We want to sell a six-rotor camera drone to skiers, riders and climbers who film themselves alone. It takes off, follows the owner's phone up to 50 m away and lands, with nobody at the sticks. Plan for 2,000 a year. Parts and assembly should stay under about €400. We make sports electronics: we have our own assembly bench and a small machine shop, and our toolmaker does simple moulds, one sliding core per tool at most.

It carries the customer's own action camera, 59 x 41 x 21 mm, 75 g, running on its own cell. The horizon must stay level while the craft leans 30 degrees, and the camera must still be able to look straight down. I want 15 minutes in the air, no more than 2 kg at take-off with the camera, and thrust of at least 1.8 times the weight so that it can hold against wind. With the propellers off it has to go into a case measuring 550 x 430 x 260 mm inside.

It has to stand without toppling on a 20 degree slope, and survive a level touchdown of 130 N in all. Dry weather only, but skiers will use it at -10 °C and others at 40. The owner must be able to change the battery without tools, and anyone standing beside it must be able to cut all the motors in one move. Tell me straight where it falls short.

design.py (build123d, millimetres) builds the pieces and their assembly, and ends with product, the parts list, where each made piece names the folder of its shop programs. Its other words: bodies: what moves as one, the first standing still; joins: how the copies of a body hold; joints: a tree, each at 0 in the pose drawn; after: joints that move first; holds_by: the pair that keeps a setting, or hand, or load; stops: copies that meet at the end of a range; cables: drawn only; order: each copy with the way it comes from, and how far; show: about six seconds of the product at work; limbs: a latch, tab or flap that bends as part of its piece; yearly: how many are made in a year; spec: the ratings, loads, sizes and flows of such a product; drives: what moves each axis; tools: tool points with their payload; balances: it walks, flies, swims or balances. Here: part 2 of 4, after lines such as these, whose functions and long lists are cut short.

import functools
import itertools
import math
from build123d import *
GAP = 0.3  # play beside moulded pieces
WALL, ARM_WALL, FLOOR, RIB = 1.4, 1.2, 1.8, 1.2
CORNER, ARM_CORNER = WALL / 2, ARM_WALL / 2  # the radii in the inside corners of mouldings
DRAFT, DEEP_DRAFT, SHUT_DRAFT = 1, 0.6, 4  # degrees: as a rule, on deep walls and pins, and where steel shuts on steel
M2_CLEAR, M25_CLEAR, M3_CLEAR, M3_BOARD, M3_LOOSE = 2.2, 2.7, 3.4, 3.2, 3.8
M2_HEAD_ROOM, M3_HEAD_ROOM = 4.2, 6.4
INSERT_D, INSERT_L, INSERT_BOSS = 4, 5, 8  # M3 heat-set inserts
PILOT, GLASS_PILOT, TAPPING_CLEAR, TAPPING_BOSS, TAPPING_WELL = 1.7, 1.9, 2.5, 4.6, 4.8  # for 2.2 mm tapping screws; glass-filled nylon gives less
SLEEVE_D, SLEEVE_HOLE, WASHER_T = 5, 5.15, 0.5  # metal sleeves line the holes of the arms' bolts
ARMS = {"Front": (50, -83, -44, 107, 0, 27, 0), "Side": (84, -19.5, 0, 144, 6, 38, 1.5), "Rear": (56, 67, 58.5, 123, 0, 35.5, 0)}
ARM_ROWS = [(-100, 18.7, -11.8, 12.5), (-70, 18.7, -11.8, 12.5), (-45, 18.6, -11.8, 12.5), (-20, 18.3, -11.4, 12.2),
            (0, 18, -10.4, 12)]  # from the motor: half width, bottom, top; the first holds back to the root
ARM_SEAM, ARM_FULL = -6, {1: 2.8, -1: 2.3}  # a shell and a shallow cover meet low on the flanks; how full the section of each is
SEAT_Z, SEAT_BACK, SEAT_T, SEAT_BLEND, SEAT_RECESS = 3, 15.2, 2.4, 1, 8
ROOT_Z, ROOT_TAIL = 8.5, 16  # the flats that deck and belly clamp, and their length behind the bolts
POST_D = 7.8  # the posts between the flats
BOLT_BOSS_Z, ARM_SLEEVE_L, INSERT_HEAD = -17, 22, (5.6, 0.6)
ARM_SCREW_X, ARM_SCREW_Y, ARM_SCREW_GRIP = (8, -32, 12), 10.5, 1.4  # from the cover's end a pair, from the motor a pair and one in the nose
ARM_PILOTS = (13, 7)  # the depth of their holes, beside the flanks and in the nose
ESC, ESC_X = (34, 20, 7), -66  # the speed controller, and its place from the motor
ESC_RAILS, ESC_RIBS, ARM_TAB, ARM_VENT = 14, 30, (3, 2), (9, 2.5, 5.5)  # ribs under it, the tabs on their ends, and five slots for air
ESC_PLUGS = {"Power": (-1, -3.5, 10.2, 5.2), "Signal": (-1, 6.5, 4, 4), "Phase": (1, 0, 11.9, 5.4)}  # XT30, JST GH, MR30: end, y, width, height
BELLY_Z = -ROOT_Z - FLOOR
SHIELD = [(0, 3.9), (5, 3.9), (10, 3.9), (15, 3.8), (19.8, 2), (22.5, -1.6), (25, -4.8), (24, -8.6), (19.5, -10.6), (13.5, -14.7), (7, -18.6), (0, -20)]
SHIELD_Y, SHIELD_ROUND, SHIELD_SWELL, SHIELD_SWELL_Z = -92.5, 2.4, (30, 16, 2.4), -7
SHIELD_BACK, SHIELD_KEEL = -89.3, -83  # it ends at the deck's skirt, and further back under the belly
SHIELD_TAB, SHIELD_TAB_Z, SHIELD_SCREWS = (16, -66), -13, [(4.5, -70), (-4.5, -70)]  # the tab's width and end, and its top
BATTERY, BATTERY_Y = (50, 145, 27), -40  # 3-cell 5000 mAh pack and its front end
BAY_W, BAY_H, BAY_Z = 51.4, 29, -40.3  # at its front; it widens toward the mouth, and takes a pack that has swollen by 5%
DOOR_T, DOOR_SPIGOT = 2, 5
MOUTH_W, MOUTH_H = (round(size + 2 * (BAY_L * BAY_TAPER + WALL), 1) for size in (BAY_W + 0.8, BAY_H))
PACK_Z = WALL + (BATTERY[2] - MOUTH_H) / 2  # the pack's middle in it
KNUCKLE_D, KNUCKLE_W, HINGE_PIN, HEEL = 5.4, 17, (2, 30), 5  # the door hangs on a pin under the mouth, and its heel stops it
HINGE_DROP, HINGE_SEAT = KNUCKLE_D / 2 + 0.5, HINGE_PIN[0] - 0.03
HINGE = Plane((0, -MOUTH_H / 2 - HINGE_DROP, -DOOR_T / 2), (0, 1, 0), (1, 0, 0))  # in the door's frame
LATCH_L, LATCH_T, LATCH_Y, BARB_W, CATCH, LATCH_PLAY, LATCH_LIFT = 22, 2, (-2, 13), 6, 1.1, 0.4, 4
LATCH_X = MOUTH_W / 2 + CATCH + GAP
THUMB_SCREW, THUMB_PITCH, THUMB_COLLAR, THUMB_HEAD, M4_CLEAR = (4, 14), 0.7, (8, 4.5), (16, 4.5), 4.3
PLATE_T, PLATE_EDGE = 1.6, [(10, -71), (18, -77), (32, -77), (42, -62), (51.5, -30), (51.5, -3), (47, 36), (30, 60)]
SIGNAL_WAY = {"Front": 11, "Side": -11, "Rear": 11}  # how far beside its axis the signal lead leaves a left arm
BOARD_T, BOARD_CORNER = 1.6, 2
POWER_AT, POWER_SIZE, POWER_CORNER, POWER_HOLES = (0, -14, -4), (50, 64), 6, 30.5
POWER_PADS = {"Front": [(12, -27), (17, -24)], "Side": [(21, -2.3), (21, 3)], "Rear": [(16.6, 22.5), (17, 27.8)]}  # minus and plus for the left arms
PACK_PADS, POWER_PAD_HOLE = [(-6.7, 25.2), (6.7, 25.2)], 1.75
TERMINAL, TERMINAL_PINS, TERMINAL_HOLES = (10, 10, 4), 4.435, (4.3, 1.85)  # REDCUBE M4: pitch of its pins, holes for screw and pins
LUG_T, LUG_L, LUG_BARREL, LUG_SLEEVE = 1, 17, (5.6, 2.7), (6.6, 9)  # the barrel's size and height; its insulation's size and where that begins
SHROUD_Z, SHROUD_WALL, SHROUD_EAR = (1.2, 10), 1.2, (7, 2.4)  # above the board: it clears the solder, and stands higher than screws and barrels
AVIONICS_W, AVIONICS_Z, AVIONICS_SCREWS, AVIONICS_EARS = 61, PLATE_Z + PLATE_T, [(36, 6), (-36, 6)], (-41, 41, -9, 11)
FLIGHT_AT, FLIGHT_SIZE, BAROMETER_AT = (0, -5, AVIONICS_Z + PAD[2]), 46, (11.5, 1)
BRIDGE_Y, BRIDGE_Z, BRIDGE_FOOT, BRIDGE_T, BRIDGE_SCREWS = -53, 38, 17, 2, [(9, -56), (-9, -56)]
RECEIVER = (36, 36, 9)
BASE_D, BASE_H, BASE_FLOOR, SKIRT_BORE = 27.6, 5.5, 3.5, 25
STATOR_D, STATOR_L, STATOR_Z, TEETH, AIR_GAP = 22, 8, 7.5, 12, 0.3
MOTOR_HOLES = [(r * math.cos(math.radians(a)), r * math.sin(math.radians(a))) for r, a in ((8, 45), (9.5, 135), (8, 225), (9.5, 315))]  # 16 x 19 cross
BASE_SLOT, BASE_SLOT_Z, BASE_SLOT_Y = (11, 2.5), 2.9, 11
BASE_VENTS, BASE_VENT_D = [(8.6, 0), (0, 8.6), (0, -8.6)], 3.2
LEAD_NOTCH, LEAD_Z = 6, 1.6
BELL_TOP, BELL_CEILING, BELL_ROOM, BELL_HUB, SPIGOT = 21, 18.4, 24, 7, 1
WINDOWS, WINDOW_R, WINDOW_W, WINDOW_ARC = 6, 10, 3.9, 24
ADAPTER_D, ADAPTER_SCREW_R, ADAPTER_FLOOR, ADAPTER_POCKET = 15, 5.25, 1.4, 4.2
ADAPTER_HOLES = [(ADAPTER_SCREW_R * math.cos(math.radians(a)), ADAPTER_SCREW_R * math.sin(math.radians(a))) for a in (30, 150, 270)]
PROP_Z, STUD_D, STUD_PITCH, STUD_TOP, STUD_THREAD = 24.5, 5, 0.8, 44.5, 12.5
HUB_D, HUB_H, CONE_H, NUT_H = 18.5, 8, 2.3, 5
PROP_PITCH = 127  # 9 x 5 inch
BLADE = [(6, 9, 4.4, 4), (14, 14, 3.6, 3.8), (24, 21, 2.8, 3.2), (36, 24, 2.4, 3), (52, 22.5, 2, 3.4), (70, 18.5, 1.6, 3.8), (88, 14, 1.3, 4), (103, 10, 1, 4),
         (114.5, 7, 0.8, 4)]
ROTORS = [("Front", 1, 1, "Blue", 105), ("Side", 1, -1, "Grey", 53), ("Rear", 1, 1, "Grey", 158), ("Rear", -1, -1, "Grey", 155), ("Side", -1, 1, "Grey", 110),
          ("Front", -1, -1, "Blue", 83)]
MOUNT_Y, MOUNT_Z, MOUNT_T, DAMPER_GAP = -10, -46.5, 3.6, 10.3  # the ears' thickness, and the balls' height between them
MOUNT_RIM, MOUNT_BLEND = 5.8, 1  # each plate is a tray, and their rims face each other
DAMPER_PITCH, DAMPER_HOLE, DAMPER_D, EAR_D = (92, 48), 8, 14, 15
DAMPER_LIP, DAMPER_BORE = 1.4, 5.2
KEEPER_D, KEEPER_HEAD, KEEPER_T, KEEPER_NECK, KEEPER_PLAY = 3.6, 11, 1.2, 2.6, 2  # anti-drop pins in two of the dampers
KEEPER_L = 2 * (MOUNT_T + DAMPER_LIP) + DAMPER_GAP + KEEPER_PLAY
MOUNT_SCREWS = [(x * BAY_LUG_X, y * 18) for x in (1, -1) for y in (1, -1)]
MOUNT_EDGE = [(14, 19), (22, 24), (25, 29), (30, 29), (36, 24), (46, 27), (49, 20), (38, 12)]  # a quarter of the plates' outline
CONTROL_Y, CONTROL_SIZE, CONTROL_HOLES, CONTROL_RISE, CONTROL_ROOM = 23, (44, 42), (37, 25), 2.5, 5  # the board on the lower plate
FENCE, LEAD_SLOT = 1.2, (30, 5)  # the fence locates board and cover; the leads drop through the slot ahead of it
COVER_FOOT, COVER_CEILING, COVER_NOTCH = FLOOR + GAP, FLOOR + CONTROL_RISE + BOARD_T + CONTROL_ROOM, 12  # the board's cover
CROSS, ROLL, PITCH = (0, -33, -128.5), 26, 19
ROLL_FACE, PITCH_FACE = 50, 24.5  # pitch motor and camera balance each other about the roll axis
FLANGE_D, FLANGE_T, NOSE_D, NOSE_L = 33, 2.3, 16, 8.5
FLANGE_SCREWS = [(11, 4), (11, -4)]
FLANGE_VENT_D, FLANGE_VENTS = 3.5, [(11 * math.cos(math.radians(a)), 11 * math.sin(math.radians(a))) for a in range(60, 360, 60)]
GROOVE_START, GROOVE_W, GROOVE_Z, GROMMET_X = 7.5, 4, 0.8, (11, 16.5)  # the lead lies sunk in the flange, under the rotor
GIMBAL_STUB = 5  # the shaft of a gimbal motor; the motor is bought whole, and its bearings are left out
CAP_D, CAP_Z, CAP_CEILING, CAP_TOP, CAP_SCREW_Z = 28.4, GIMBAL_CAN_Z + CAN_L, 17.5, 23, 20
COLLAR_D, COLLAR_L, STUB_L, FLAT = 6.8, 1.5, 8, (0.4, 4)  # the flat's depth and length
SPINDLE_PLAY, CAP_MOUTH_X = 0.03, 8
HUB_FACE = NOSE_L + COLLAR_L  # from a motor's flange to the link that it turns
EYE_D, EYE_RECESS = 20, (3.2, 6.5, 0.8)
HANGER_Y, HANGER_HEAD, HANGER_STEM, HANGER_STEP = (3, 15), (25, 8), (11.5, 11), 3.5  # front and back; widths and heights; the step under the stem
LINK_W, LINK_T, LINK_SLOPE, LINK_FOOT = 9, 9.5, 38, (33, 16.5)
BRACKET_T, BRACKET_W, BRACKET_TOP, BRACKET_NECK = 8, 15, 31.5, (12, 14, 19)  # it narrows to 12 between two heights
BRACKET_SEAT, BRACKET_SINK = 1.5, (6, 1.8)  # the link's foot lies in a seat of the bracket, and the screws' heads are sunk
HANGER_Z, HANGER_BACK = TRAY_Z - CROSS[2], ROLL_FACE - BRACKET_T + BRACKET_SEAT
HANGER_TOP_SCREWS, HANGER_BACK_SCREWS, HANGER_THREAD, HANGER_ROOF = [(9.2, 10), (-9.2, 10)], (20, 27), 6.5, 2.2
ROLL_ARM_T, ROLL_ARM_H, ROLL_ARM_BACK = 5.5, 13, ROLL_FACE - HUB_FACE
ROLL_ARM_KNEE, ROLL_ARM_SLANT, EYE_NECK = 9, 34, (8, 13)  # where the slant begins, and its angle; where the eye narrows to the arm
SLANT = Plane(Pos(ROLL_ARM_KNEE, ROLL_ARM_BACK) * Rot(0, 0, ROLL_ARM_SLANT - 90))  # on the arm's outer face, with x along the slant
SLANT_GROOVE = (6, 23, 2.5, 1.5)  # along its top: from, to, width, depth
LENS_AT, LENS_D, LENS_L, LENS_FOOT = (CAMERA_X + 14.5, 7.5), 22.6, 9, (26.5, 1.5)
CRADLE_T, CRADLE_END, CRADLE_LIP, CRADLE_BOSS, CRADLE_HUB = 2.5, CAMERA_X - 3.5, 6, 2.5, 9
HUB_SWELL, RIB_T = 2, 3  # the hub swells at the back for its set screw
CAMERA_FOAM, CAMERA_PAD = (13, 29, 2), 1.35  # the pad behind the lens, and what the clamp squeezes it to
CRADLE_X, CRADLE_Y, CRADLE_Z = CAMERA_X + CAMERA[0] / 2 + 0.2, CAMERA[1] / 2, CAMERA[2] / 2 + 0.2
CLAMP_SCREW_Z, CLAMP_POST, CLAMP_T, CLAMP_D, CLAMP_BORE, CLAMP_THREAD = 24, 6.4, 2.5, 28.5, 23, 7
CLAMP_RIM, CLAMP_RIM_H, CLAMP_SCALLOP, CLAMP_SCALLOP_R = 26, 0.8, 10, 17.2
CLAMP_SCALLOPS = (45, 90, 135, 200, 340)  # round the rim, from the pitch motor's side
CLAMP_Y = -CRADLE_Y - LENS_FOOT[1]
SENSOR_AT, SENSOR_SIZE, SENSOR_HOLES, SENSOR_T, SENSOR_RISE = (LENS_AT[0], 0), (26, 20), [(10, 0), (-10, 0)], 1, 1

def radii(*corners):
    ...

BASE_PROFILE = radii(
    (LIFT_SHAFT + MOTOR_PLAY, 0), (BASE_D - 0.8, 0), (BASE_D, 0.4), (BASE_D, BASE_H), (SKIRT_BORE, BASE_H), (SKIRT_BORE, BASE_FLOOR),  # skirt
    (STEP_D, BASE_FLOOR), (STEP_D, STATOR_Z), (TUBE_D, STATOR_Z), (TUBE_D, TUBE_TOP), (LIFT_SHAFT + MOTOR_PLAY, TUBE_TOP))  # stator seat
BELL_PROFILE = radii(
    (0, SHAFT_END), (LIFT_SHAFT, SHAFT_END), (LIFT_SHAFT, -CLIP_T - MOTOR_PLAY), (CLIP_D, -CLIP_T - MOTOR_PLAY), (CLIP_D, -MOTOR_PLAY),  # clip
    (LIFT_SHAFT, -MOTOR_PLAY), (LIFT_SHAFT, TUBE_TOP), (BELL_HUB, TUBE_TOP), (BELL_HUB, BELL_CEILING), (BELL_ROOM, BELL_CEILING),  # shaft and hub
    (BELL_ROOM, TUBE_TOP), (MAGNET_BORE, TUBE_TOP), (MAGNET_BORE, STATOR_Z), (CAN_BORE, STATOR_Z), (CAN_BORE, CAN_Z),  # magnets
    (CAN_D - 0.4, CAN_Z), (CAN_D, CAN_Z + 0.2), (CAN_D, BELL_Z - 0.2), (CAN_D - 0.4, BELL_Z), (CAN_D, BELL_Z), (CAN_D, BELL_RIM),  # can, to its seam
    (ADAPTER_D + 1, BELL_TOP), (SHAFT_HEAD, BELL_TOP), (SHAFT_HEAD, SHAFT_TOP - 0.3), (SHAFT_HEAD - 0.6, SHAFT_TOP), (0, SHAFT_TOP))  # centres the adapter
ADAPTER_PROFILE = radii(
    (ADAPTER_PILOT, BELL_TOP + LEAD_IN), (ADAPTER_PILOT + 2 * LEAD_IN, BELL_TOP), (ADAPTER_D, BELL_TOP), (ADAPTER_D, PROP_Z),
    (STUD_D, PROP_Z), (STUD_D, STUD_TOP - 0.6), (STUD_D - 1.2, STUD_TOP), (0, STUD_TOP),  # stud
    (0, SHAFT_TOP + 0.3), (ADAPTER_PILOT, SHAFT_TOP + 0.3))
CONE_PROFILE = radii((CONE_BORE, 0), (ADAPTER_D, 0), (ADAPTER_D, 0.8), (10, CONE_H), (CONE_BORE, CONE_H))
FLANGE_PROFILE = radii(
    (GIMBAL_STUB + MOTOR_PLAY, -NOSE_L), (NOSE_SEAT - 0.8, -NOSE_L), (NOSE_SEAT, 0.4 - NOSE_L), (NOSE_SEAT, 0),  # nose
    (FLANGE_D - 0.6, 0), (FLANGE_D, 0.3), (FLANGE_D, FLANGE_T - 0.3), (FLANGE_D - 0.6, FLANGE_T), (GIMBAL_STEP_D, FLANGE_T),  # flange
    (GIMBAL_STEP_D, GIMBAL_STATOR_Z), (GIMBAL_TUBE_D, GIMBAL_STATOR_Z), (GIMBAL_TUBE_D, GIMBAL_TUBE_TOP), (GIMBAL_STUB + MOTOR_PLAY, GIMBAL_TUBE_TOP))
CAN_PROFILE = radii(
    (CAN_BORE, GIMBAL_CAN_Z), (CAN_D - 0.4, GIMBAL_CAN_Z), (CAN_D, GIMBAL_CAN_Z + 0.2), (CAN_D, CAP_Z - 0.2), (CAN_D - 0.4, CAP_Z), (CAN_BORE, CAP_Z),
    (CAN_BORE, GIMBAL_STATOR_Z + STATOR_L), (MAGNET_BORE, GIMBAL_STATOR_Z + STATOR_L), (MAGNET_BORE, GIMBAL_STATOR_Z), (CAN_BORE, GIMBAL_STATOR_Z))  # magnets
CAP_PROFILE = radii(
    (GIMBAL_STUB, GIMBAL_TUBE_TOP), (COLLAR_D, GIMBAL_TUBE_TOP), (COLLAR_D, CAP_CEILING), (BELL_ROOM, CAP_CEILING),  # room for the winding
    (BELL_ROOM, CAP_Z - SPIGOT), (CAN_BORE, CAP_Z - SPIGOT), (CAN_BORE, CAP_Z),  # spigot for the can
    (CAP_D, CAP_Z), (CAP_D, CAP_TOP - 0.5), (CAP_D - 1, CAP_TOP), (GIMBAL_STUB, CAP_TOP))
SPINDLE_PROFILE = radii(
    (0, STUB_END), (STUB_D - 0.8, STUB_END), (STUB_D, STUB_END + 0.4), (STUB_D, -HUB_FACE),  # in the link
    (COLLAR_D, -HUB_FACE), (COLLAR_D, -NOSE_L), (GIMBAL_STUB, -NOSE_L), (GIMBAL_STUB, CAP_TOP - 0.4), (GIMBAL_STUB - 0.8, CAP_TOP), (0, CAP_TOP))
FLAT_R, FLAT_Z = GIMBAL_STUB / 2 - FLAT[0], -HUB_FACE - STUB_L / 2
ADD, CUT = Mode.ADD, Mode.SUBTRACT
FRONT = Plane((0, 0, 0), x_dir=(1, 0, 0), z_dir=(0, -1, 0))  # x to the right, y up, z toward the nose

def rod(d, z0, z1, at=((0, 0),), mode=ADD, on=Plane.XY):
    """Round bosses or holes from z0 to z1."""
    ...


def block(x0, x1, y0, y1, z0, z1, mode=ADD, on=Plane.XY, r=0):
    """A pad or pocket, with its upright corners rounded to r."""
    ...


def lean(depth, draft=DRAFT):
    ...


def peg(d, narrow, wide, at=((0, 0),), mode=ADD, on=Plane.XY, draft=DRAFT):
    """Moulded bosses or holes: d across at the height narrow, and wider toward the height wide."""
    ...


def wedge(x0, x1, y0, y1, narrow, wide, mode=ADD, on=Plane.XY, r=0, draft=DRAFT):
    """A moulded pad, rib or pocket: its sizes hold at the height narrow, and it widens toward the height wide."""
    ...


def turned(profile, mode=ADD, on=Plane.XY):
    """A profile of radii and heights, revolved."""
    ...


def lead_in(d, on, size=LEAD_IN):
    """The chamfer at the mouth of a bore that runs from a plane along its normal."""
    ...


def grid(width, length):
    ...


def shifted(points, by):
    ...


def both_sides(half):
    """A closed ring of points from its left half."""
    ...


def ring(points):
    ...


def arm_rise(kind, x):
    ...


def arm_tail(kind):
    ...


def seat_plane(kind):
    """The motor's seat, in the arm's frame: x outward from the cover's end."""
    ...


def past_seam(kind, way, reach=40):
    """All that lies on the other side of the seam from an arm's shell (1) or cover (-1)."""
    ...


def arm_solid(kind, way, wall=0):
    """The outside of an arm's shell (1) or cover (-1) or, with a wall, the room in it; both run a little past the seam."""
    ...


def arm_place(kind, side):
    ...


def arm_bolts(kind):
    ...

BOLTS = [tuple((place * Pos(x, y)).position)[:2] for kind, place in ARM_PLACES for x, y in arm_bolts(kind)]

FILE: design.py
def shield_solid(wall=0):
    """The shield's outside or, with a wall, the room in it."""
    def outline(inset, y):
        points = both_sides([(x, y, z) for x, z in SHIELD])
        return ring([p + (points[(k + 1) % len(points)] - points[k - 1]).cross(Vector(0, -1, 0)).normalized() * inset for k, p in enumerate(points)])

    def swelling(size, y):
        return Wire([Edge.make_ellipse(size * SHIELD_SWELL[0] / 2, size * SHIELD_SWELL[1] / 2, Plane((0, y, SHIELD_SWELL_Z), (1, 0, 0), (0, -1, 0)))])

    r, rise, face = SHIELD_ROUND - wall, SHIELD_SWELL[2], SHIELD_Y + wall
    rim = [outline(wall + r * (1 - math.cos(t)), face + r * (1 - math.sin(t))) for t in map(math.radians, (5, 30, 55, 80))]
    with BuildPart() as shield:
        add(Solid.make_loft([outline(wall - lean(SHIELD_KEEL - SHIELD_Y, 2), SHIELD_KEEL + 0.5 + wall), rim[0]], ruled=True))
        add(Solid.make_loft(rim))
        add(Solid.make_loft([swelling(size, face - rise * out) for size, out in ((1.03, -0.1), (0.9, 0.3), (0.72, 0.63), (0.48, 0.87), (0.2, 1))]))
    return shield.part


def behind_shield():
    """All that lies behind the shield's rim."""
    with BuildPart() as behind:
        wedge(-50, 50, BELLY_Z - GAP, 30, -SHIELD_BACK, -SHIELD_KEEL, on=FRONT, draft=SHUT_DRAFT)
        block(-50, 50, -50, 30, 0, -SHIELD_KEEL, on=FRONT)
    return behind.part


def shield_tab():
    """It stands on the inside of the shield's face."""
    inside = shield_solid(WALL / 2)
    with BuildPart() as tab:
        wedge(-SHIELD_TAB[0] / 2, SHIELD_TAB[0] / 2, SHIELD_TAB_Z - FLOOR, SHIELD_TAB_Z - 0.05, -SHIELD_TAB[1], 3 - SHIELD_Y, on=FRONT, draft=DEEP_DRAFT)
        add(inside + Box(SHIELD_TAB[0] + 2, -2 * SHIELD_BACK, 40, mode=Mode.PRIVATE), mode=Mode.INTERSECT)
    return tab.part


def make_nose_shield():
    outside, room, behind, tab = shield_solid(), shield_solid(WALL), behind_shield(), shield_tab()
    with BuildPart() as shield:
        add(outside)
        add([room, behind], mode=CUT)
        add(tab)
        rod(TAPPING_CLEAR, SHIELD_TAB_Z - 5, SHIELD_TAB_Z + 1, SHIELD_SCREWS, CUT)
    return shield.part


def arm_screws(kind):
    """Where a cover is screwed to its shell, each with the seam's height there."""
    length, (root, before, nose) = ARMS[kind][3], ARM_SCREW_X
    places = [(x, way * ARM_SCREW_Y) for x in (root, length + before) for way in (1, -1)] + [(length + nose, 0)]
    return [(x, y, arm_rise(kind, x) + ARM_SEAM) for x, y in places]


def arm_outside(kind, way):
    seat, tail = seat_plane(kind), arm_tail(kind)
    with BuildPart() as over_flat:
        wedge(-80, 0, -40, 40, way * ROOT_Z, way * 20, draft=SHUT_DRAFT)
        fillet(over_flat.edges().filter_by(Axis.Y).sort_by_distance((0, 0, 0))[0], ARM_CORNER)
    with BuildPart() as arm:
        add(arm_solid(kind, way))
        if way > 0:
            wedge(-SEAT_BACK, 40, -40, 40, 0, 20, CUT, seat, draft=SHUT_DRAFT)
            fillet([edge for edge in arm.edges() if (at := seat.to_local_coords(edge @ 0.5)).X > -SEAT_BACK - 2 and at.Z > -0.01
                    and edge.geom_type != GeomType.LINE], SEAT_BLEND)
        add(past_seam(kind, way), mode=CUT)
        add(over_flat.part, mode=CUT)
        wedge(-80, -tail, -40, 40, ARM_SEAM - way, way * 20, CUT, draft=SHUT_DRAFT)
        if way < 0:
            for x, y, z in arm_screws(kind):
                peg(TAPPING_WELL, z - ARM_SCREW_GRIP, z - 10, [(x, y)], CUT)
    return arm.part


def arm_ribs(kind, way):
    """The screws' bosses in an arm's shell (1), each with a web to the flank, or the ribs under the speed controller in its cover (-1)."""
    esc = ARMS[kind][3] + ESC_X
    with BuildPart() as ribs:
        if way > 0:
            for x, y, z in arm_screws(kind)[:-1]:
                peg(TAPPING_BOSS, z - 2, z + 20, [(x, y)], draft=DEEP_DRAFT)
                wedge(x - RIB / 2, x + RIB / 2, *sorted((y, 3 * y)), z - 2, z + 20, draft=DEEP_DRAFT)
        else:
            top = arm_rise(kind, esc) + ARM_SEAM
            for side in (1, -1):
                wedge(*(esc + side * ESC_RIBS / 2 + edge * RIB / 2 for edge in (-1, 1)), -30, 30, top + 3, top - 10, draft=DEEP_DRAFT)
                wedge(esc - ESC_RIBS / 2, esc + ESC_RIBS / 2, *(side * ESC_RAILS / 2 + edge * RIB / 2 for edge in (-1, 1)), top + 3, top - 10, draft=DEEP_DRAFT)
    return ribs.part


def arm_inside(kind, way):
    """The room in an arm's shell (1) or cover (-1), with the holes that open from it."""
    seat, bolts, esc, ribs = seat_plane(kind), arm_bolts(kind), ARMS[kind][3] + ESC_X, arm_ribs(kind, way)
    within = lambda edge: way * ((at := edge @ 0.5).Z - arm_rise(kind, at.X) - ARM_SEAM) > 0
    on_skin = lambda edge: edge.geom_type != GeomType.LINE and within(edge)
    with BuildPart() as room:
        add(arm_solid(kind, way, ARM_WALL))
        wedge(-80, ARM_WALL, -40, 40, way * (ROOT_Z - ARM_WALL), way * 20, CUT, draft=SHUT_DRAFT)
        fillet([edge for edge in room.edges().filter_by(on_skin) if (at := edge @ 0.5).X < ARM_WALL + 1 and way * at.Z > ROOT_Z - ARM_WALL - 0.01], ARM_CORNER)
        if way > 0:
            wedge(-SEAT_BACK - ARM_WALL, 40, -40, 40, -SEAT_T, 20, CUT, seat, draft=SHUT_DRAFT)
            fillet([edge for edge in room.edges().filter_by(on_skin)
                    if (at := seat.to_local_coords(edge @ 0.5)).X > -SEAT_BACK - ARM_WALL - 2 and at.Z > -SEAT_T - 0.01], ARM_CORNER)
        for rib in ribs.solids():
            add(rib, mode=CUT)
            fillet(room.edges(Select.NEW).filter_by(within), ARM_CORNER)
        peg(POST_D, ARM_SEAM - way * 2, way * 40, bolts, CUT, draft=DEEP_DRAFT)
        if way > 0:
            peg(POST_D, ROOT_Z - ARM_WALL - 1.2, ROOT_Z - ARM_WALL / 2, bolts, CUT, draft=40)  # the posts flare into the flat
            x, y, z = arm_screws(kind)[-1]
            peg(TAPPING_BOSS, z - 2, z + 20, [(x, y)], CUT, draft=DEEP_DRAFT)
            for x, y, z in arm_screws(kind):
                deep = ARM_PILOTS[not y]
                peg(GLASS_PILOT - lean(2 * deep, DEEP_DRAFT), z + deep, z - 3, [(x, y)], draft=DEEP_DRAFT)
            level = Plane(seat.origin)
            rod(M3_CLEAR, -SEAT_T - 2, 2, MOTOR_HOLES, on=level)
            rod(SEAT_RECESS, -SEAT_T - 2, 2, on=level)
            half, high = (size + 2 * GAP for size in ESC_PLUGS["Phase"][2:])
            wedge(-SEAT_BACK - 4, -SEAT_BACK + 0.6, -half / 2, half / 2, high, -SEAT_T - 1, on=level, r=0.5)  # way for the motor's plug
        else:
            for x, y, z in arm_screws(kind):
                peg(TAPPING_WELL + 2 * ARM_WALL, z + 2, z - 10, [(x, y)], CUT)
                rod(TAPPING_CLEAR, z - 3, z + 2, [(x, y)])
            with Locations((esc, 0, arm_rise(kind, esc) + ARM_SEAM - 1)), GridLocations(ARM_VENT[2], 0, 5, 1):
                Box(ARM_VENT[1], ARM_VENT[0], 10, align=(Align.CENTER, Align.CENTER, Align.MAX))
        peg(SLEEVE_HOLE, way * (ROOT_Z + 1), ARM_SEAM - way * 2, bolts, draft=DEEP_DRAFT)
    return room.part


def arm_tabs(kind):
    """They stand on the cover's ribs, and locate the shell by its flanks."""
    flank, (width, high) = ARM_ROWS[2][1] - ARM_WALL - 0.15, ARM_TAB
    with BuildPart() as tabs:
        for x in (ARMS[kind][3] + ESC_X + side * ESC_RIBS / 2 for side in (1, -1)):
            seam = arm_rise(kind, x) + ARM_SEAM
            for side in (1, -1):
                wedge(x - RIB / 2 + 0.04, x + RIB / 2 - 0.04, *sorted((side * (flank - width), side * (flank - 0.05))), seam + high, seam - 0.3)
    return tabs.part


def make_arm(kind, way):
    outside, inside, tabs = arm_outside(kind, way), arm_inside(kind, way), arm_tabs(kind)
    with BuildPart() as arm:
        add(outside)
        add(inside, mode=CUT)
        if way < 0:
            add(tabs)
    return arm.part


def make_front_arm():
    return make_arm("Front", 1)


def make_side_arm():
    return make_arm("Side", 1)


def make_rear_arm():
    return make_arm("Rear", 1)


def make_front_arm_cover():
    return make_arm("Front", -1)


def make_side_arm_cover():
    return make_arm("Side", -1)


def make_rear_arm_cover():
    return make_arm("Rear", -1)


def barb_windows():
    """The ways through the door, by which the mould reaches under the barbs."""
    middle = sum(LATCH_Y) / 2
    with BuildPart() as windows:
        for z, out in ((LATCH_L, 0), (-DOOR_T - 1, lean(LATCH_L + DOOR_T + 1, SHUT_DRAFT - 1))):
            with BuildSketch(Plane.XY.offset(z)), Locations((LATCH_X - (CATCH + GAP + 0.8 * out) / 2, middle)):
                Rectangle(CATCH + GAP + 1.2 * out, BARB_W + 2 * out)
        loft()
        mirror(about=Plane.YZ)
    return windows.part


def door_moulding():
    middle, windows = sum(LATCH_Y) / 2, barb_windows()
    with BuildPart() as hook:
        wedge(LATCH_X, LATCH_X + LATCH_T - 0.4, LATCH_Y[0] + 0.3, LATCH_Y[1] - 0.3, LATCH_L + 8, 0, draft=DEEP_DRAFT)
        with BuildSketch(Plane.XZ.offset(-middle)):
            Polygon((LATCH_X + 0.5, LATCH_L), (LATCH_X + 0.5, LATCH_L + 5), (LATCH_X - CATCH - GAP, LATCH_L + 0.8), (LATCH_X - CATCH - GAP, LATCH_L), align=None)
        extrude(amount=BARB_W / 2, both=True)
        block(MOUTH_W / 2 - 1, LATCH_X + LATCH_T, LATCH_Y[0] - 0.1, LATCH_Y[1] + 0.1, -DOOR_T, 0)
        mirror(about=Plane.YZ)
    with BuildPart() as door:
        half, high = BATTERY[0] / 2 - 1, BATTERY[2] / 2 - 0.7
        wedge(-half, half, PACK_Z - high, PACK_Z + high, DOOR_SPIGOT, 0, r=2.5)
        wedge(WALL - half, half - WALL, PACK_Z - high + WALL, PACK_Z + high - WALL, 0, DOOR_SPIGOT, CUT, r=1.2)
        block(-MOUTH_W / 2, MOUTH_W / 2, -MOUTH_H / 2, MOUTH_H / 2, -DOOR_T, 0, r=2.2)
        wedge(-6.5, 6.5, -8.5, BAY_H, -DOOR_T, DOOR_SPIGOT, CUT, r=3)
        add(hook.part)
        add(windows, mode=CUT)
        block(-HEEL, HINGE_DROP + 1, -DOOR_T / 2, DOOR_T / 2, -KNUCKLE_W / 2, KNUCKLE_W / 2, on=HINGE)
        rod(KNUCKLE_D, -KNUCKLE_W / 2, KNUCKLE_W / 2, on=HINGE)
    return door.part


def make_battery_door():
    """Shuts the tunnel and pushes the pack against its foam pad; z points to the nose."""
    moulding = door_moulding()
    with BuildPart() as door:
        add(moulding)
        rod(HINGE_PIN[0] + 0.2, -KNUCKLE_W, KNUCKLE_W, mode=CUT, on=HINGE)
    return door.part


def signal_hole(kind, side):
    x, y, _ = (arm_place(kind, 1) * Pos(-arm_tail(kind) - 4.5, SIGNAL_WAY[kind])).position
    return side * x, y


def make_centre_plate():
    """Ties the six arm roots together; the power board comes out through its window."""
    with BuildPart() as plate:
        with BuildSketch() as plan:
            Polygon(*PLATE_EDGE, *[(-x, y) for x, y in PLATE_EDGE[::-1]], align=None)
            fillet(plan.vertices(), 8)
            with Locations(POWER_AT[:2]):
                RectangleRounded(POWER_SIZE[0] + 3, POWER_SIZE[1] + 2, POWER_CORNER, mode=CUT)
        extrude(amount=PLATE_T)
        rod(M3_CLEAR, 0, PLATE_T, BOLTS, CUT)
        rod(M3_LOOSE, 0, PLATE_T, AVIONICS_SCREWS, CUT)
        rod(INSERT_BOSS + 2 * GAP, 0, PLATE_T, BRIDGE_SCREWS, CUT)
        rod(6, 0, PLATE_T, [signal_hole("Rear", side) for side in (1, -1)], CUT)
    return plate.part


def shroud_screws():
    return [(x, y) for x, y in grid(POWER_HOLES, POWER_HOLES) if y > 0]


def make_terminal_shroud():
    """A cell round each pole of the pack, and a channel that keeps its lug from turning; z = 0 is the power board's top."""
    (pole_x, pole_y), (low, high), cell, channel = PACK_PADS[1], SHROUD_Z, TERMINAL[0] / 2 + GAP, LUG_SLEEVE[0] / 2 + GAP
    half, floor = pole_x + cell + SHROUD_WALL, TERMINAL[2] + LUG_BARREL[1] - channel
    with BuildPart() as shroud:
        wedge(-half, half, pole_y - cell - SHROUD_WALL, pole_y + cell + SHROUD_WALL, high, low, r=SHROUD_WALL)
        rod(SHROUD_EAR[0], 0, SHROUD_EAR[1], shroud_screws())
        for x, y in shroud_screws():
            block(*sorted(math.copysign(edge, x) for edge in (half - 3, half + 1.5)), y, pole_y - cell + 2, low, SHROUD_EAR[1])
        for x, _ in PACK_PADS:
            wedge(x - channel - SHROUD_WALL, x + channel + SHROUD_WALL, pole_y + cell, pole_y + LUG_L, high, low)
            wedge(x - cell, x + cell, pole_y - cell, pole_y + cell, 0, high, CUT, r=0.5, draft=DEEP_DRAFT)
            wedge(x - channel, x + channel, pole_y, pole_y + LUG_L + 1, floor, high, CUT)
        peg(M3_HEAD_ROOM - 0.4, SHROUD_EAR[1], high, shroud_screws(), CUT)
        rod(M3_CLEAR, 0, high, shroud_screws(), CUT)
    return shroud.part


def make_avionics_tray():
    """Carries the flight board over the centre plate's window."""
    with BuildPart() as tray:
        block(-AVIONICS_W / 2, AVIONICS_W / 2, FLIGHT_AT[1] - FLIGHT_SIZE / 2, FLIGHT_AT[1] + FLIGHT_SIZE / 2, 0, PLATE_T)
        block(*AVIONICS_EARS, 0, PLATE_T)
        fillet(tray.edges().filter_by(Axis.Z), 3)
        rod(24, 0, PLATE_T, [FLIGHT_AT[:2]], CUT)
        rod(M3_LOOSE, 0, PLATE_T, AVIONICS_SCREWS, CUT)
    return tray.part


def bridge_wells():
    with BuildPart() as wells:
        peg(M3_HEAD_ROOM, BRIDGE_FOOT + BRIDGE_T, BRIDGE_Z, BRIDGE_SCREWS, draft=DEEP_DRAFT)
    return wells.part


def make_receiver_bridge():
    """Holds the satellite receiver and compass in the nose, where hover's current adds 2 uT to the earth's 20, and clear of all plugs."""
    half, (leg_x, leg_y), wells = RECEIVER[0] / 2 + GAP, BRIDGE_SCREWS[0], bridge_wells()
    with BuildPart() as bridge:
        peg(M3_HEAD_ROOM + 2 * WALL, BRIDGE_FOOT, BRIDGE_Z, BRIDGE_SCREWS, draft=DEEP_DRAFT)
        wedge(-leg_x, leg_x, leg_y - RIB / 2, leg_y + RIB / 2, BRIDGE_FOOT + 12, BRIDGE_Z)
        block(-half - WALL, half + WALL, BRIDGE_Y - half - WALL, BRIDGE_Y + half + WALL, BRIDGE_Z - WALL, BRIDGE_Z + 1.2, r=2 + WALL)
        fillet(bridge.edges(Select.NEW), CORNER)
        block(-half, half, BRIDGE_Y - half, BRIDGE_Y + half, BRIDGE_Z, BRIDGE_Z + 2, CUT, r=2)
        fillet(bridge.faces().filter_by(Plane.XY).sort_by(Axis.Z)[-2].edges(), CORNER)
        add(wells, mode=CUT)
        rod(M3_LOOSE, BRIDGE_FOOT, BRIDGE_Z, BRIDGE_SCREWS, CUT)
        rod(12, BRIDGE_Z - 3, BRIDGE_Z + 1, [(0, BRIDGE_Y + 9)], CUT)
    return bridge.part


# Boards, bare

def board(width, length, thickness, holes=(), d=M25_CLEAR, corner=BOARD_CORNER):
    with BuildPart() as blank:
        block(-width / 2, width / 2, -length / 2, length / 2, 0, thickness, r=corner)
        if holes:
            rod(d, 0, thickness, holes, CUT)
    return blank.part


def terminal_pins(at=(0, 0)):
    return shifted([(x * TERMINAL_PINS, y * TERMINAL_PINS) for x in (-1, 0, 1) for y in (-1, 0, 1) if x or y], at)


def make_power_board():
    with BuildPart() as blank:
        add(board(*POWER_SIZE, BOARD_T, grid(POWER_HOLES, POWER_HOLES), M3_BOARD, POWER_CORNER))
        rod(TERMINAL_HOLES[0], 0, BOARD_T, PACK_PADS, CUT)
        rod(TERMINAL_HOLES[1], 0, BOARD_T, [pin for pad in PACK_PADS for pin in terminal_pins(pad)], CUT)
        rod(POWER_PAD_HOLE, 0, BOARD_T, [(side * x, y) for kind, side, *_ in ROTORS for x, y in POWER_PADS[kind]], CUT)
    return blank.part


def make_flight_board():
    return board(FLIGHT_SIZE, FLIGHT_SIZE, BOARD_T)


def make_gimbal_board():
    return board(*CONTROL_SIZE, BOARD_T, grid(*CONTROL_HOLES))


def make_sensor_board():
    return board(*SENSOR_SIZE, SENSOR_T, SENSOR_HOLES, M2_CLEAR)

# Propeller seats

def make_propeller_adapter():
    with BuildPart() as adapter:
        turned(ADAPTER_PROFILE)
        with BuildSketch(Plane.XY.offset(BELL_TOP + ADAPTER_FLOOR)):
            with PolarLocations(ADAPTER_SCREW_R + 2, len(ADAPTER_HOLES), 30):
                SlotCenterToCenter(4, ADAPTER_POCKET)
        extrude(amount=5, mode=CUT)
        rod(M2_CLEAR, BELL_TOP, PROP_Z, ADAPTER_HOLES, CUT)
    return adapter.part


def make_cone_washer():
    with BuildPart() as washer:
        turned(CONE_PROFILE)
    return washer.part


# Gimbal

def damper_plate(more=None):
    """What both damper plates share: a waisted tray with four ears, on z = 0 and open upward. more: a piece of floor behind it."""
    ears, left, high = grid(*DAMPER_PITCH), [(x, -y) for x, y in MOUNT_EDGE] + MOUNT_EDGE[::-1], MOUNT_RIM - FLOOR

    def waist(inset, z):
        with BuildSketch(Plane.XY.offset(z), mode=Mode.PRIVATE) as plan:
            Polygon(*left, *[(-x, y) for x, y in left[::-1]], align=None)
            offset(amount=-inset, kind=Kind.INTERSECTION)
            fillet(plan.vertices(), 2)
        return plan.sketch

    with BuildPart() as room:
        loft([waist(WALL + lean(high, 4 * DRAFT), FLOOR - 0.03), waist(WALL + lean(high, 2 * DRAFT), MOUNT_RIM)])
        fillet(room.faces().sort_by(Axis.Z)[0].edges(), FLOOR / 2)
    with BuildPart() as rim:
        loft([waist(0, FLOOR), waist(lean(high, 2 * DRAFT), MOUNT_RIM)])
        add(room.part, mode=CUT)
        rod(EAR_D + 0.6, MOUNT_T, MOUNT_RIM, ears, CUT)
    with BuildPart() as plate:
        with BuildSketch():
            add(waist(0, 0))
            with Locations(*ears):
                Circle(EAR_D / 2)
            if more:
                add(more)
        extrude(amount=FLOOR)
        fillet(plate.faces().sort_by(Axis.Z)[0].edges(), MOUNT_BLEND)
        add(rim.part)
        rod(EAR_D, FLOOR, MOUNT_T, ears)
        rod(DAMPER_HOLE, 0, MOUNT_RIM, ears, CUT)
    return plate.part


def control_box(out):
    """The sides of the board's room on the lower plate, grown by out."""
    (width, length), ahead = CONTROL_SIZE, LEAD_SLOT[1] * (out > FENCE)
    return -width / 2 - GAP - out, width / 2 + GAP + out, CONTROL_Y - length / 2 - GAP - max(out, ahead + out - FENCE), CONTROL_Y + length / 2 + GAP + out


def make_gimbal_mount():
    """The upper plate, with its top on z = 0."""
    tray = damper_plate()
    with BuildPart() as plate:
        add(tray.mirror(Plane.XY))
        wedge(*control_box(FENCE + WALL + 2)[:2], 0, 40, -FLOOR, -MOUNT_RIM - 1, CUT)  # the rim gives way to the board's cover
        rod(M3_CLEAR, -FLOOR, 0, MOUNT_SCREWS, CUT)
    return plate.part


def on_tray(places):
    return [(x, CROSS[1] + y - MOUNT_Y) for x, y in places]


def control_screws():
    return shifted(grid(*CONTROL_HOLES), (0, CONTROL_Y))


def tray_pockets():
    """What is hollow from below: the seat of the hanger's head, and the wells of the cover's screws."""
    (_, front), (_, back) = on_tray([(0, y) for y in HANGER_Y])
    with BuildPart() as pockets:
        wedge(-HANGER_HEAD[0] / 2 - 0.1, HANGER_HEAD[0] / 2 + 0.1, front - 2, back + 0.1, HANGER_HEAD[1], -1)
        peg(TAPPING_WELL, FLOOR, -1, control_screws())
    return pockets.part


def make_gimbal_tray():
    """The lower plate, with its underside on z = 0."""
    x0, x1, y0, y1 = control_box(FENCE + WALL + 1)
    with BuildSketch() as behind, Locations((0, y1 / 2)):
        RectangleRounded(x1 - x0, y1, 4)
    tray, pockets, top = damper_plate(behind.sketch), tray_pockets(), FLOOR + CONTROL_RISE
    half, back = HANGER_HEAD[0] / 2 + 0.1 + WALL, on_tray([(0, HANGER_Y[1])])[0][1] + 0.1 + WALL
    with BuildPart() as plate:
        add(tray)
        wedge(-half, half, 0.3 - MOUNT_EDGE[0][1], back, HANGER_HEAD[1] + HANGER_ROOF, FLOOR)
        wedge(-MOUNT_EDGE[-1][0] + 0.6, MOUNT_EDGE[-1][0] - 0.6, back - WALL, back - 0.1, MOUNT_RIM, FLOOR)  # a rib from flank to flank
        wedge(x0, x1, y0 + 1, y1, FLOOR, MOUNT_RIM + 1, CUT)
        wedge(*control_box(FENCE), top + BOARD_T, FLOOR, r=BOARD_CORNER + FENCE)
        wedge(*control_box(0), FLOOR, MOUNT_RIM + 1, CUT, r=BOARD_CORNER)
        wedge(-LEAD_SLOT[0] / 2, LEAD_SLOT[0] / 2, y0 + 1, y1, FLOOR, MOUNT_RIM + 1, CUT)
        peg(TAPPING_WELL + 2 * FENCE, top, FLOOR, control_screws())
        add(pockets, mode=CUT)
        block(-LEAD_SLOT[0] / 2, LEAD_SLOT[0] / 2, control_box(0)[2] - LEAD_SLOT[1] + GAP, control_box(0)[2], 0, FLOOR, CUT, r=1.5)
        rod(TAPPING_CLEAR, 0, top, control_screws(), CUT)
        rod(M3_CLEAR, 0, 20, on_tray(HANGER_TOP_SCREWS), CUT)
        peg(M3_HEAD_ROOM + 2 * FENCE, MOUNT_RIM, FLOOR, MOUNT_SCREWS)  # the mount's screws are put in and turned through these
        peg(M3_HEAD_ROOM, FLOOR, MOUNT_RIM, MOUNT_SCREWS, CUT)
        rod(M3_HEAD_ROOM, 0, FLOOR, MOUNT_SCREWS, CUT)
    return plate.part


def cover_room():
    """The room under the gimbal's cover, with the notch for the supply's plug."""
    with BuildPart() as room:
        wedge(*control_box(FENCE + 0.15), COVER_CEILING, COVER_FOOT - 1, r=2)
        fillet(room.faces().sort_by(Axis.Z)[-1].edges(), CORNER)
        wedge(-COVER_NOTCH / 2, COVER_NOTCH / 2, CONTROL_Y, CONTROL_Y + 30, COVER_CEILING - 0.8, COVER_FOOT - 1, draft=SHUT_DRAFT)
    return room.part


def make_gimbal_cover():
    """Shuts the gimbal's board in and clamps it on the lower plate, from whose underside it is drawn."""
    room, board_top = cover_room(), COVER_CEILING - CONTROL_ROOM
    with BuildPart() as cover:
        wedge(*control_box(FENCE + 0.15 + ARM_WALL), COVER_CEILING + WALL, COVER_FOOT, r=2 + ARM_WALL)
        fillet(cover.faces().sort_by(Axis.Z)[-1].edges(), CORNER + WALL)
        add(room, mode=CUT)
        peg(TAPPING_BOSS, board_top, COVER_CEILING, control_screws())
        rod(PILOT, board_top, COVER_CEILING + WALL, control_screws(), CUT)
        with BuildSketch(Plane.XY.offset(COVER_CEILING)), Locations((0, CONTROL_Y)), GridLocations(5, 0, 5, 1):
            SlotOverall(16, 2, rotation=90)
        extrude(amount=WALL, mode=CUT)
    return cover.part


def make_gimbal_hanger():
    (front, back), (foot_y, foot_z), stem_z = HANGER_Y, LINK_FOOT, HANGER_Z - HANGER_STEM[1]
    over = lambda y: stem_z - (y - back) * math.tan(math.radians(LINK_SLOPE))
    under = lambda y: over(y) - LINK_T / math.cos(math.radians(LINK_SLOPE))
    with BuildPart() as hanger:
        with BuildSketch(Plane.YZ) as side:
            Polygon((front + HANGER_STEP, HANGER_Z), (front + HANGER_STEP, under(front + HANGER_STEP)), (foot_y, under(foot_y)), (foot_y, foot_z),
                    (HANGER_BACK, foot_z), (HANGER_BACK, over(HANGER_BACK)), (back, stem_z), (back, HANGER_Z), align=None)
            fillet(side.vertices().filter_by(lambda v: v.X < foot_y + 1 and v.Y < stem_z + 1), 3.2)
        extrude(amount=LINK_W / 2, both=True)
        block(-HANGER_STEM[0] / 2, HANGER_STEM[0] / 2, front, back, stem_z, HANGER_Z)
        block(-HANGER_HEAD[0] / 2, HANGER_HEAD[0] / 2, front, back, HANGER_Z, HANGER_Z + HANGER_HEAD[1])
        rod(3, HANGER_Z, HANGER_Z + HANGER_HEAD[1], HANGER_TOP_SCREWS, CUT)
        rod(3, 0, HANGER_THREAD, [(0, z) for z in HANGER_BACK_SCREWS], CUT, FRONT.offset(-HANGER_BACK))
    return hanger.part


def make_roll_bracket():
    """z runs from the roll motor's flange toward the nose."""
    screws, seat, (neck, low, high) = [(y, x) for x, y in FLANGE_SCREWS], LINK_W / 2 + 0.05, BRACKET_NECK
    flank, link_screws = [(BRACKET_W / 2, 0), (BRACKET_W / 2, low), (neck / 2, high), (neck / 2, BRACKET_TOP)], [(0, z) for z in HANGER_BACK_SCREWS]
    with BuildPart() as bracket:
        with BuildSketch() as plan:
            Circle(EYE_D / 2)
            Polygon(*flank, *[(-x, y) for x, y in flank[::-1]], align=None)
            fillet(plan.vertices().filter_by(lambda v: 1 < v.Y < BRACKET_TOP - 1), 3)
            Circle(NOSE_D / 2, mode=CUT)
        extrude(amount=BRACKET_T)
        lead_in(NOSE_D, Plane.XY)
        block(-seat, seat, LINK_FOOT[1] - 2, BRACKET_TOP + 5, BRACKET_T - BRACKET_SEAT, BRACKET_T, CUT, r=1.7)
        rod(M2_CLEAR, 0, BRACKET_T, screws, CUT)
        rod(M2_HEAD_ROOM, ROLL_ARM_T, BRACKET_T, screws, CUT)
        rod(M3_CLEAR, 0, BRACKET_T, link_screws, CUT)
        rod(BRACKET_SINK[0], 0, BRACKET_SINK[1], link_screws, CUT)
    return bracket.part


def make_roll_arm():
    flange, back, inner = Plane.YZ.offset(PITCH_FACE), FRONT.offset(-ROLL_ARM_BACK), PITCH_FACE - ROLL_ARM_T
    slope, inner_knee = 1 / math.tan(math.radians(ROLL_ARM_SLANT)), ROLL_ARM_KNEE - ROLL_ARM_T / math.cos(math.radians(ROLL_ARM_SLANT))
    (wide, long, deep), (start, end, groove_w, groove_deep) = EYE_RECESS, SLANT_GROOVE
    with BuildPart() as arm:
        with BuildSketch() as plan:
            Polygon((0, ROLL_ARM_BACK), (0, ROLL_ARM_BACK - STUB_L), (inner_knee + STUB_L / slope, ROLL_ARM_BACK - STUB_L),
                    (inner, ROLL_ARM_BACK - (inner - inner_knee) * slope), (inner, -EYE_D / 2), (PITCH_FACE, -EYE_D / 2),
                    (PITCH_FACE, ROLL_ARM_BACK - (PITCH_FACE - ROLL_ARM_KNEE) * slope), (ROLL_ARM_KNEE, ROLL_ARM_BACK), align=None)
            fillet(plan.vertices().filter_by(lambda v: v.X > 0 and v.Y > 0), 4.5)
        extrude(amount=EYE_D / 2, both=True)
        with BuildSketch(Plane.YZ) as side:
            with BuildLine():
                Polyline((0, EYE_D / 2), (EYE_NECK[0], EYE_D / 2), (EYE_NECK[1], ROLL_ARM_H / 2), (ROLL_FACE, ROLL_ARM_H / 2), (ROLL_FACE, 0))
                mirror(about=Plane.XZ)
                ThreePointArc((0, EYE_D / 2), (-EYE_D / 2, 0), (0, -EYE_D / 2))
            make_face()
            fillet(side.vertices().filter_by(lambda v: 1 < v.X < ROLL_FACE - 1), 4.5)
        extrude(amount=2 * PITCH_FACE, both=True, mode=Mode.INTERSECT)
        rod(ROLL_ARM_H, 0, STUB_L, on=back)
        rod(NOSE_D, -ROLL_ARM_T, 0, mode=CUT, on=flange)
        lead_in(NOSE_D, flange.reverse())
        rod(M2_CLEAR, -ROLL_ARM_T, 0, FLANGE_SCREWS, CUT, flange)
        block(inner + (ROLL_ARM_T - wide) / 2, inner + (ROLL_ARM_T + wide) / 2, 0, long, EYE_D / 2 - deep, EYE_D / 2, CUT, r=1.5)
        with BuildSketch(SLANT.offset(ROLL_ARM_H / 2)), Locations(((start + end) / 2, -ROLL_ARM_T / 2)):
            SlotCenterToCenter(end - start, groove_w)
        extrude(amount=-groove_deep, mode=CUT)
        rod(GIMBAL_STUB, 0, STUB_L, mode=CUT, on=back)
        lead_in(GIMBAL_STUB, back)
        rod(3, -EYE_D, 0, [(0, ROLL_ARM_BACK - STUB_L / 2)], CUT)
    return arm.part


def clamp_screws():
    return [(LENS_AT[0], way * CLAMP_SCREW_Z) for way in (1, -1)]


def sensor_screws():
    return shifted(SENSOR_HOLES, SENSOR_AT)


def make_camera_cradle():
    side, back, top, tip = CRADLE_X + CRADLE_T, CRADLE_Y + CRADLE_T, CRADLE_Z + CRADLE_T, PITCH_FACE - HUB_FACE
    pad = [size / 2 + 0.5 for size in CAMERA_FOAM[:2]]
    with BuildPart() as cradle:
        with BuildSketch(FRONT.offset(-back)) as plan:
            with Locations(((CRADLE_END + side) / 2, 0)):
                RectangleRounded(side - CRADLE_END, 2 * top, 2)
            with Locations(*clamp_screws()):
                Circle(CLAMP_POST / 2)
            fillet(plan.vertices().filter_by(lambda v: abs(v.X - LENS_AT[0]) < CLAMP_POST), 2.1)
        extrude(amount=back - CRADLE_LIP)
        block(CRADLE_X, side, -CRADLE_Z + 2, CRADLE_Z - 2, -CRADLE_LIP, CRADLE_Y - 2, on=FRONT)
        rod(CLAMP_POST, -back, -CRADLE_BOSS, clamp_screws(), on=FRONT)
        block(-60, CRADLE_X, -CRADLE_Z, CRADLE_Z, -CRADLE_Y, 20, CUT, FRONT, r=2)
        block(LENS_AT[0] - pad[0], LENS_AT[0] + pad[0], -pad[1], pad[1], -CRADLE_Y - CAMERA_PAD, 0, CUT, FRONT, r=2.2)
        with BuildSketch(Plane.YZ.offset(side)):
            with Locations((HUB_SWELL / 2, 0)):
                SlotCenterToCenter(HUB_SWELL, CRADLE_HUB)
        extrude(amount=tip - side)
        with BuildSketch(FRONT):
            Polygon((side, -CRADLE_Z + 3), (tip, -CRADLE_HUB / 2), (tip, CRADLE_HUB / 2), (side, CRADLE_Z - 3), align=None)
        extrude(amount=RIB_T / 2, both=True)
        with BuildSketch():  # the front rib
            Polygon((side, 0), (side, 2 - CRADLE_Y), (tip, -CRADLE_HUB / 2 - 0.5), (tip, 0), align=None)
        extrude(amount=RIB_T / 2, both=True)
        rod(5, -back - SENSOR_RISE, -back, sensor_screws(), on=FRONT)
        rod(GIMBAL_STUB, CRADLE_X, tip, mode=CUT, on=Plane.YZ)
        lead_in(GIMBAL_STUB, Plane.YZ.offset(tip).reverse())
        rod(3, -CRADLE_HUB, 0, [(tip - STUB_L / 2, 0)], CUT, FRONT)
        rod(M25_CLEAR, -back, 0, clamp_screws(), CUT, FRONT)
        rod(2, -back - SENSOR_RISE, 0, sensor_screws(), CUT, FRONT)
    return cradle.part


def make_lens_clamp():
    """Its posts seat on the cradle, and its ring presses the camera into the pad; z runs from that ring toward the nose."""
    posts = shifted(clamp_screws(), (-LENS_AT[0], -LENS_AT[1]))
    top, bottom = posts[0][1], posts[1][1]
    with BuildPart() as clamp:
        with BuildSketch() as plan:
            Circle(CLAMP_D / 2)
            Polygon((-5.5, 12), (5.5, 12), (3.4, top + 3.3), (-3.4, top + 3.3), align=None)
            Polygon((-12, -7), (-4.5, bottom + 10), (-4.5, bottom), (-2.6, bottom - 3.3), (2.6, bottom - 3.3), (4.5, bottom), (4.5, bottom + 10), (12, -7),
                    align=None)
            fillet(plan.vertices().filter_by(lambda v: v.Y > 0 or v.Y < -10), 2.1)
            Circle(CLAMP_BORE / 2, mode=CUT)
            with Locations((0, bottom + 10)):
                SlotOverall(10, 4.4, rotation=90, mode=CUT)
        extrude(amount=CLAMP_T)
        turned(radii((CLAMP_BORE, CLAMP_T), (CLAMP_RIM, CLAMP_T), (CLAMP_RIM, CLAMP_T + CLAMP_RIM_H), (CLAMP_BORE, CLAMP_T + CLAMP_RIM_H)))
        rod(CLAMP_SCALLOP, CLAMP_T, CLAMP_T + CLAMP_RIM_H, [tuple(Vector(CLAMP_SCALLOP_R, 0).rotate(Axis.Z, turn))[:2] for turn in CLAMP_SCALLOPS], CUT)
        rod(CLAMP_POST - 1, CLAMP_Y - CRADLE_BOSS, 0, posts)
        rod(2.5, CLAMP_Y - CRADLE_BOSS, CLAMP_Y - CRADLE_BOSS + CLAMP_THREAD, posts, CUT)
        rod(2.05, CLAMP_Y - CRADLE_BOSS, CLAMP_T, posts, CUT)
    return clamp.part


# Bought parts, modelled to their outside sizes

# Screw heads: across, high, key
HEADS = {"cap": {2: (3.8, 2, 1.5), 2.5: (4.5, 2.5, 2), 3: (5.5, 3, 2.5)}, "button": {3: (5.7, 1.65, 2), 4: (7.6, 2.2, 2.5)}, "pan": {2.2: (4.2, 1.8, 1.4)}}


def key_socket(across, top, depth):
    with BuildSketch(Plane.XY.offset(top)) as key:
        RegularPolygon(across / 2, 6, major_radius=False)
    extrude(key.sketch, -depth, mode=CUT)


def make_screw(head, d, length):
    across, high, key = HEADS[head][d]
    domed = [(across / 2, 0.3 * high), (0.42 * across, 0.7 * high), (0.28 * across, high)]
    crown = [(across / 2, high - 0.25), (across / 2 - 0.25, high)] if head == "cap" else domed
    with BuildPart() as screw:
        turned([(0, -length), (0.38 * d, -length), (d / 2, 0.12 * d - length), (d / 2, 0), (across / 2, 0), *crown, (0, high)])
        key_socket(key, high, 0.55 * high)
    return screw.part


def make_thumb_screw():
    (d, length), (collar, neck), (head, high) = THUMB_SCREW, THUMB_COLLAR, THUMB_HEAD
    with BuildPart() as screw:
        turned(radii((0, -length), (d - 1, -length), (d, 0.5 - length), (d, 0), (collar, 0), (collar, neck), (head - 1, neck), (head, neck + 0.5),
                     (head, neck + high - 0.5), (head - 1, neck + high), (0, neck + high)))
        rod(1.6, neck, neck + high, [tuple(Vector(head / 2 + 0.2, 0).rotate(Axis.Z, turn))[:2] for turn in range(0, 360, 20)], CUT)
    return screw.part


def make_set_screw(length):
    with BuildPart() as screw:
        turned([(0, -length), (1.15, -length), (1.5, 0.35 - length), (1.5, 0), (0, 0)])
        key_socket(1.5, 0, 1.5)
    return screw.part


def make_dowel(d, length):
    with BuildPart() as pin:
        rod(d, 0, length)
        chamfer(pin.edges().filter_by(GeomType.CIRCLE), d / 10)
    return pin.part


def make_headed_insert():
    """Its head lies under z = 0."""
    head, head_t = INSERT_HEAD
    with BuildPart() as insert:
        turned(radii((3, -head_t), (head, -head_t), (head, 0), (INSERT_D, 0), (INSERT_D, INSERT_L), (3, INSERT_L)))
    return insert.part


def make_nut(across, high, d):
    with BuildPart() as nut:
        with BuildSketch():
            RegularPolygon(across / 2, 6, major_radius=False)
        extrude(amount=high)
        turned([(d / 2, 0), (across / 2, 0), (0.6 * across, 0.5), (0.6 * across, high - 0.5), (across / 2, high), (d / 2, high)], Mode.INTERSECT)
    return nut.part


def make_ring(bore, d, z0, z1):
    with BuildPart() as tube:
        turned([(bore / 2, z0), (d / 2, z0), (d / 2, z1), (bore / 2, z1)])
    return tube.part


def make_slab(width, length, high, r=1):
    with BuildPart() as slab:
        block(-width / 2, width / 2, -length / 2, length / 2, 0, high, r=r)
    return slab.part


def make_motor_base():
    with BuildPart() as base:
        turned(BASE_PROFILE)
        block(-BASE_D, -7, -LEAD_NOTCH / 2, LEAD_NOTCH / 2, LEAD_Z, BASE_H, CUT, r=2.2)
        rod(3, 0, BASE_FLOOR, MOTOR_HOLES, CUT)
        rod(BASE_VENT_D, 0, BASE_FLOOR, BASE_VENTS, CUT)
        for turn in (0, 90, 180):
            with BuildSketch(Plane(Rot(0, 0, turn) * FRONT.offset(BASE_SLOT_Y).location)):
                with Locations((0, BASE_SLOT_Z)):
                    SlotOverall(*BASE_SLOT)
            extrude(amount=5, mode=CUT)
    return base.part


def make_motor_bell():
    """All that turns: the spoked top, the can with its magnets, and the shaft."""
    with BuildPart() as bell:
        turned(BELL_PROFILE)
        with BuildSketch(Plane.XY.offset(BELL_CEILING)):
            for k in range(WINDOWS):
                SlotArc(Edge.make_circle(WINDOW_R, start_angle=-WINDOW_ARC / 2, end_angle=WINDOW_ARC / 2), WINDOW_W, rotation=360 * k / WINDOWS)
        extrude(amount=5, mode=CUT)
        rod(2, BELL_CEILING, BELL_TOP, ADAPTER_HOLES, CUT)
    return bell.part


def make_gimbal_motor_base():
    with BuildPart() as base:
        turned(FLANGE_PROFILE)
        rod(2, 0, FLANGE_T, FLANGE_SCREWS, CUT)
        rod(FLANGE_VENT_D, 0, FLANGE_T, FLANGE_VENTS, CUT)
        with BuildSketch(Plane.XY.offset(GROOVE_Z)), Locations((GROOVE_START + FLANGE_D / 4, 0)):
            SlotOverall(FLANGE_D / 2, GROOVE_W)
        extrude(amount=FLANGE_T - GROOVE_Z, mode=CUT)
    return base.part


def make_gimbal_motor_can():
    with BuildPart() as can:
        turned(CAN_PROFILE)
    return can.part


def make_gimbal_motor_cap():
    with BuildPart() as cap:
        turned(CAP_PROFILE)
        with BuildSketch(Plane.YZ.offset(CAP_MOUTH_X)), Locations((0, CAP_SCREW_Z)):
            SlotOverall(6, 3.6)
        extrude(amount=8, mode=CUT)
    return cap.part


def make_gimbal_shaft():
    with BuildPart() as shaft:
        turned(SPINDLE_PROFILE)
        block(-GIMBAL_STUB, -FLAT_R, -GIMBAL_STUB, GIMBAL_STUB, FLAT_Z - FLAT[1] / 2, FLAT_Z + FLAT[1] / 2, CUT)
    return shaft.part


def make_stator(bore):
    with BuildPart() as stator:
        with BuildSketch():
            Circle(STATOR_D / 2)
            Circle(STATOR_D / 2 - 0.9, mode=CUT)
            with PolarLocations(STATOR_D / 2, TEETH, 180 / TEETH):
                Rectangle(3, 1.2, mode=CUT)
            with PolarLocations(8.2, TEETH):
                Rectangle(4.6, 1.6)
            Circle(bore / 2 + 1.1)
            Circle(bore / 2, mode=CUT)
        extrude(amount=STATOR_L)
    return stator.part


def make_winding(bore):
    """A coil on each tooth, and the ring of wire that links them."""
    root = bore / 2 + 1.3
    with BuildPart() as coil:
        for r, across, over in ((root, root / 2, 1.9), (9.9, 4.9, 2.5)):
            with BuildSketch(Plane.YZ.offset(r)):
                with Locations((0, STATOR_L / 2)):
                    RectangleRounded(across, STATOR_L + 2 * over, 1.4)
        loft()
        block(5, 11, -0.82, 0.82, 0, STATOR_L, CUT)
    with BuildPart() as winding:
        with PolarLocations(0, TEETH):
            add(coil.part)
        turned([(root + 0.4, -1.2), (root + 1.2, -1.2), (root + 1.2, -0.5), (root + 0.4, -0.5)])
    return winding.part


def make_propeller(sense):
    """Two twisted blades; sense 1 lifts when it turns anticlockwise seen from above."""
    def aerofoil(r, chord, thick, z):
        angle = min(math.atan(PROP_PITCH / (2 * math.pi * r)), math.radians(22 + 0.45 * r))
        spot = lambda u, v: Vector(r, sense * (u * chord * math.cos(angle) - v * thick * math.sin(angle)),
                                   z + u * chord * math.sin(angle) + v * thick * math.cos(angle))
        top = [spot(u, v) for u, v in ((-0.56, 0), (-0.3, 0.42), (0.05, 0.68), (0.3, 0.52), (0.44, 0))]
        return Wire([Edge.make_spline(top), Edge.make_three_point_arc(top[-1], spot(0, -0.32), top[0])])

    blade = Solid.make_loft([aerofoil(*row) for row in BLADE])
    with BuildPart() as propeller:
        turned([(0, 0), (HUB_D / 2 - 0.5, 0), (HUB_D / 2, 0.5), (HUB_D / 2, HUB_H - 0.5), (HUB_D / 2 - 0.5, HUB_H), (0, HUB_H)])
        with PolarLocations(0, 2):
            add(blade)
        rod(STUD_D + 0.1, 0, HUB_H, mode=CUT)
    return propeller.part


def make_damper():
    """z = 0 is the top of the upper plate; a lip and a shoulder grip each plate."""
    neck, lip, bore, middle, end = DAMPER_HOLE / 2, 5.2, DAMPER_BORE / 2, -MOUNT_T - DAMPER_GAP / 2, MOUNT_T + DAMPER_LIP
    with BuildPart() as damper:
        with BuildSketch(Plane.XZ):
            with BuildLine():
                for way in (1, -1):
                    Polyline(*[(r, middle + way * (DAMPER_GAP / 2 + z))
                               for r, z in ((lip, 0), (neck, 0), (neck, MOUNT_T), (lip, MOUNT_T), (lip - 0.6, end), (bore, end), (bore, -1))])
                ThreePointArc((lip, middle + DAMPER_GAP / 2), (DAMPER_D / 2, middle), (lip, middle - DAMPER_GAP / 2))
                ThreePointArc((bore, middle + DAMPER_GAP / 2 - 1), (DAMPER_D / 2 - 1.6, middle), (bore, middle - DAMPER_GAP / 2 + 1))
            make_face()
        revolve(axis=Axis.Z)
    return damper.part


def make_anti_drop_pin():
    """Hangs loose in a damper by its head; its washer catches the lower plate if the dampers let go."""
    end = -KEEPER_L - KEEPER_T
    with BuildPart() as pin:
        turned(radii((0, KEEPER_T), (KEEPER_HEAD, KEEPER_T), (KEEPER_HEAD, 0), (KEEPER_D, 0), (KEEPER_D, -KEEPER_L), (KEEPER_NECK, -KEEPER_L),
                     (KEEPER_NECK, end), (KEEPER_D - 0.2, end), (KEEPER_NECK - 0.6, end - 2.5), (0, end - 2.5)))
    return pin.part


def make_anti_drop_washer():
    with BuildPart() as washer:
        add(make_ring(KEEPER_NECK + 0.05, KEEPER_HEAD, -KEEPER_L - KEEPER_T, -KEEPER_L))
        with BuildSketch(Plane.XY.offset(-KEEPER_L)), PolarLocations(0, 2, 0, 180):
            Rectangle(KEEPER_HEAD - 3, 0.6)
        extrude(amount=-KEEPER_T, mode=CUT)
    return washer.part
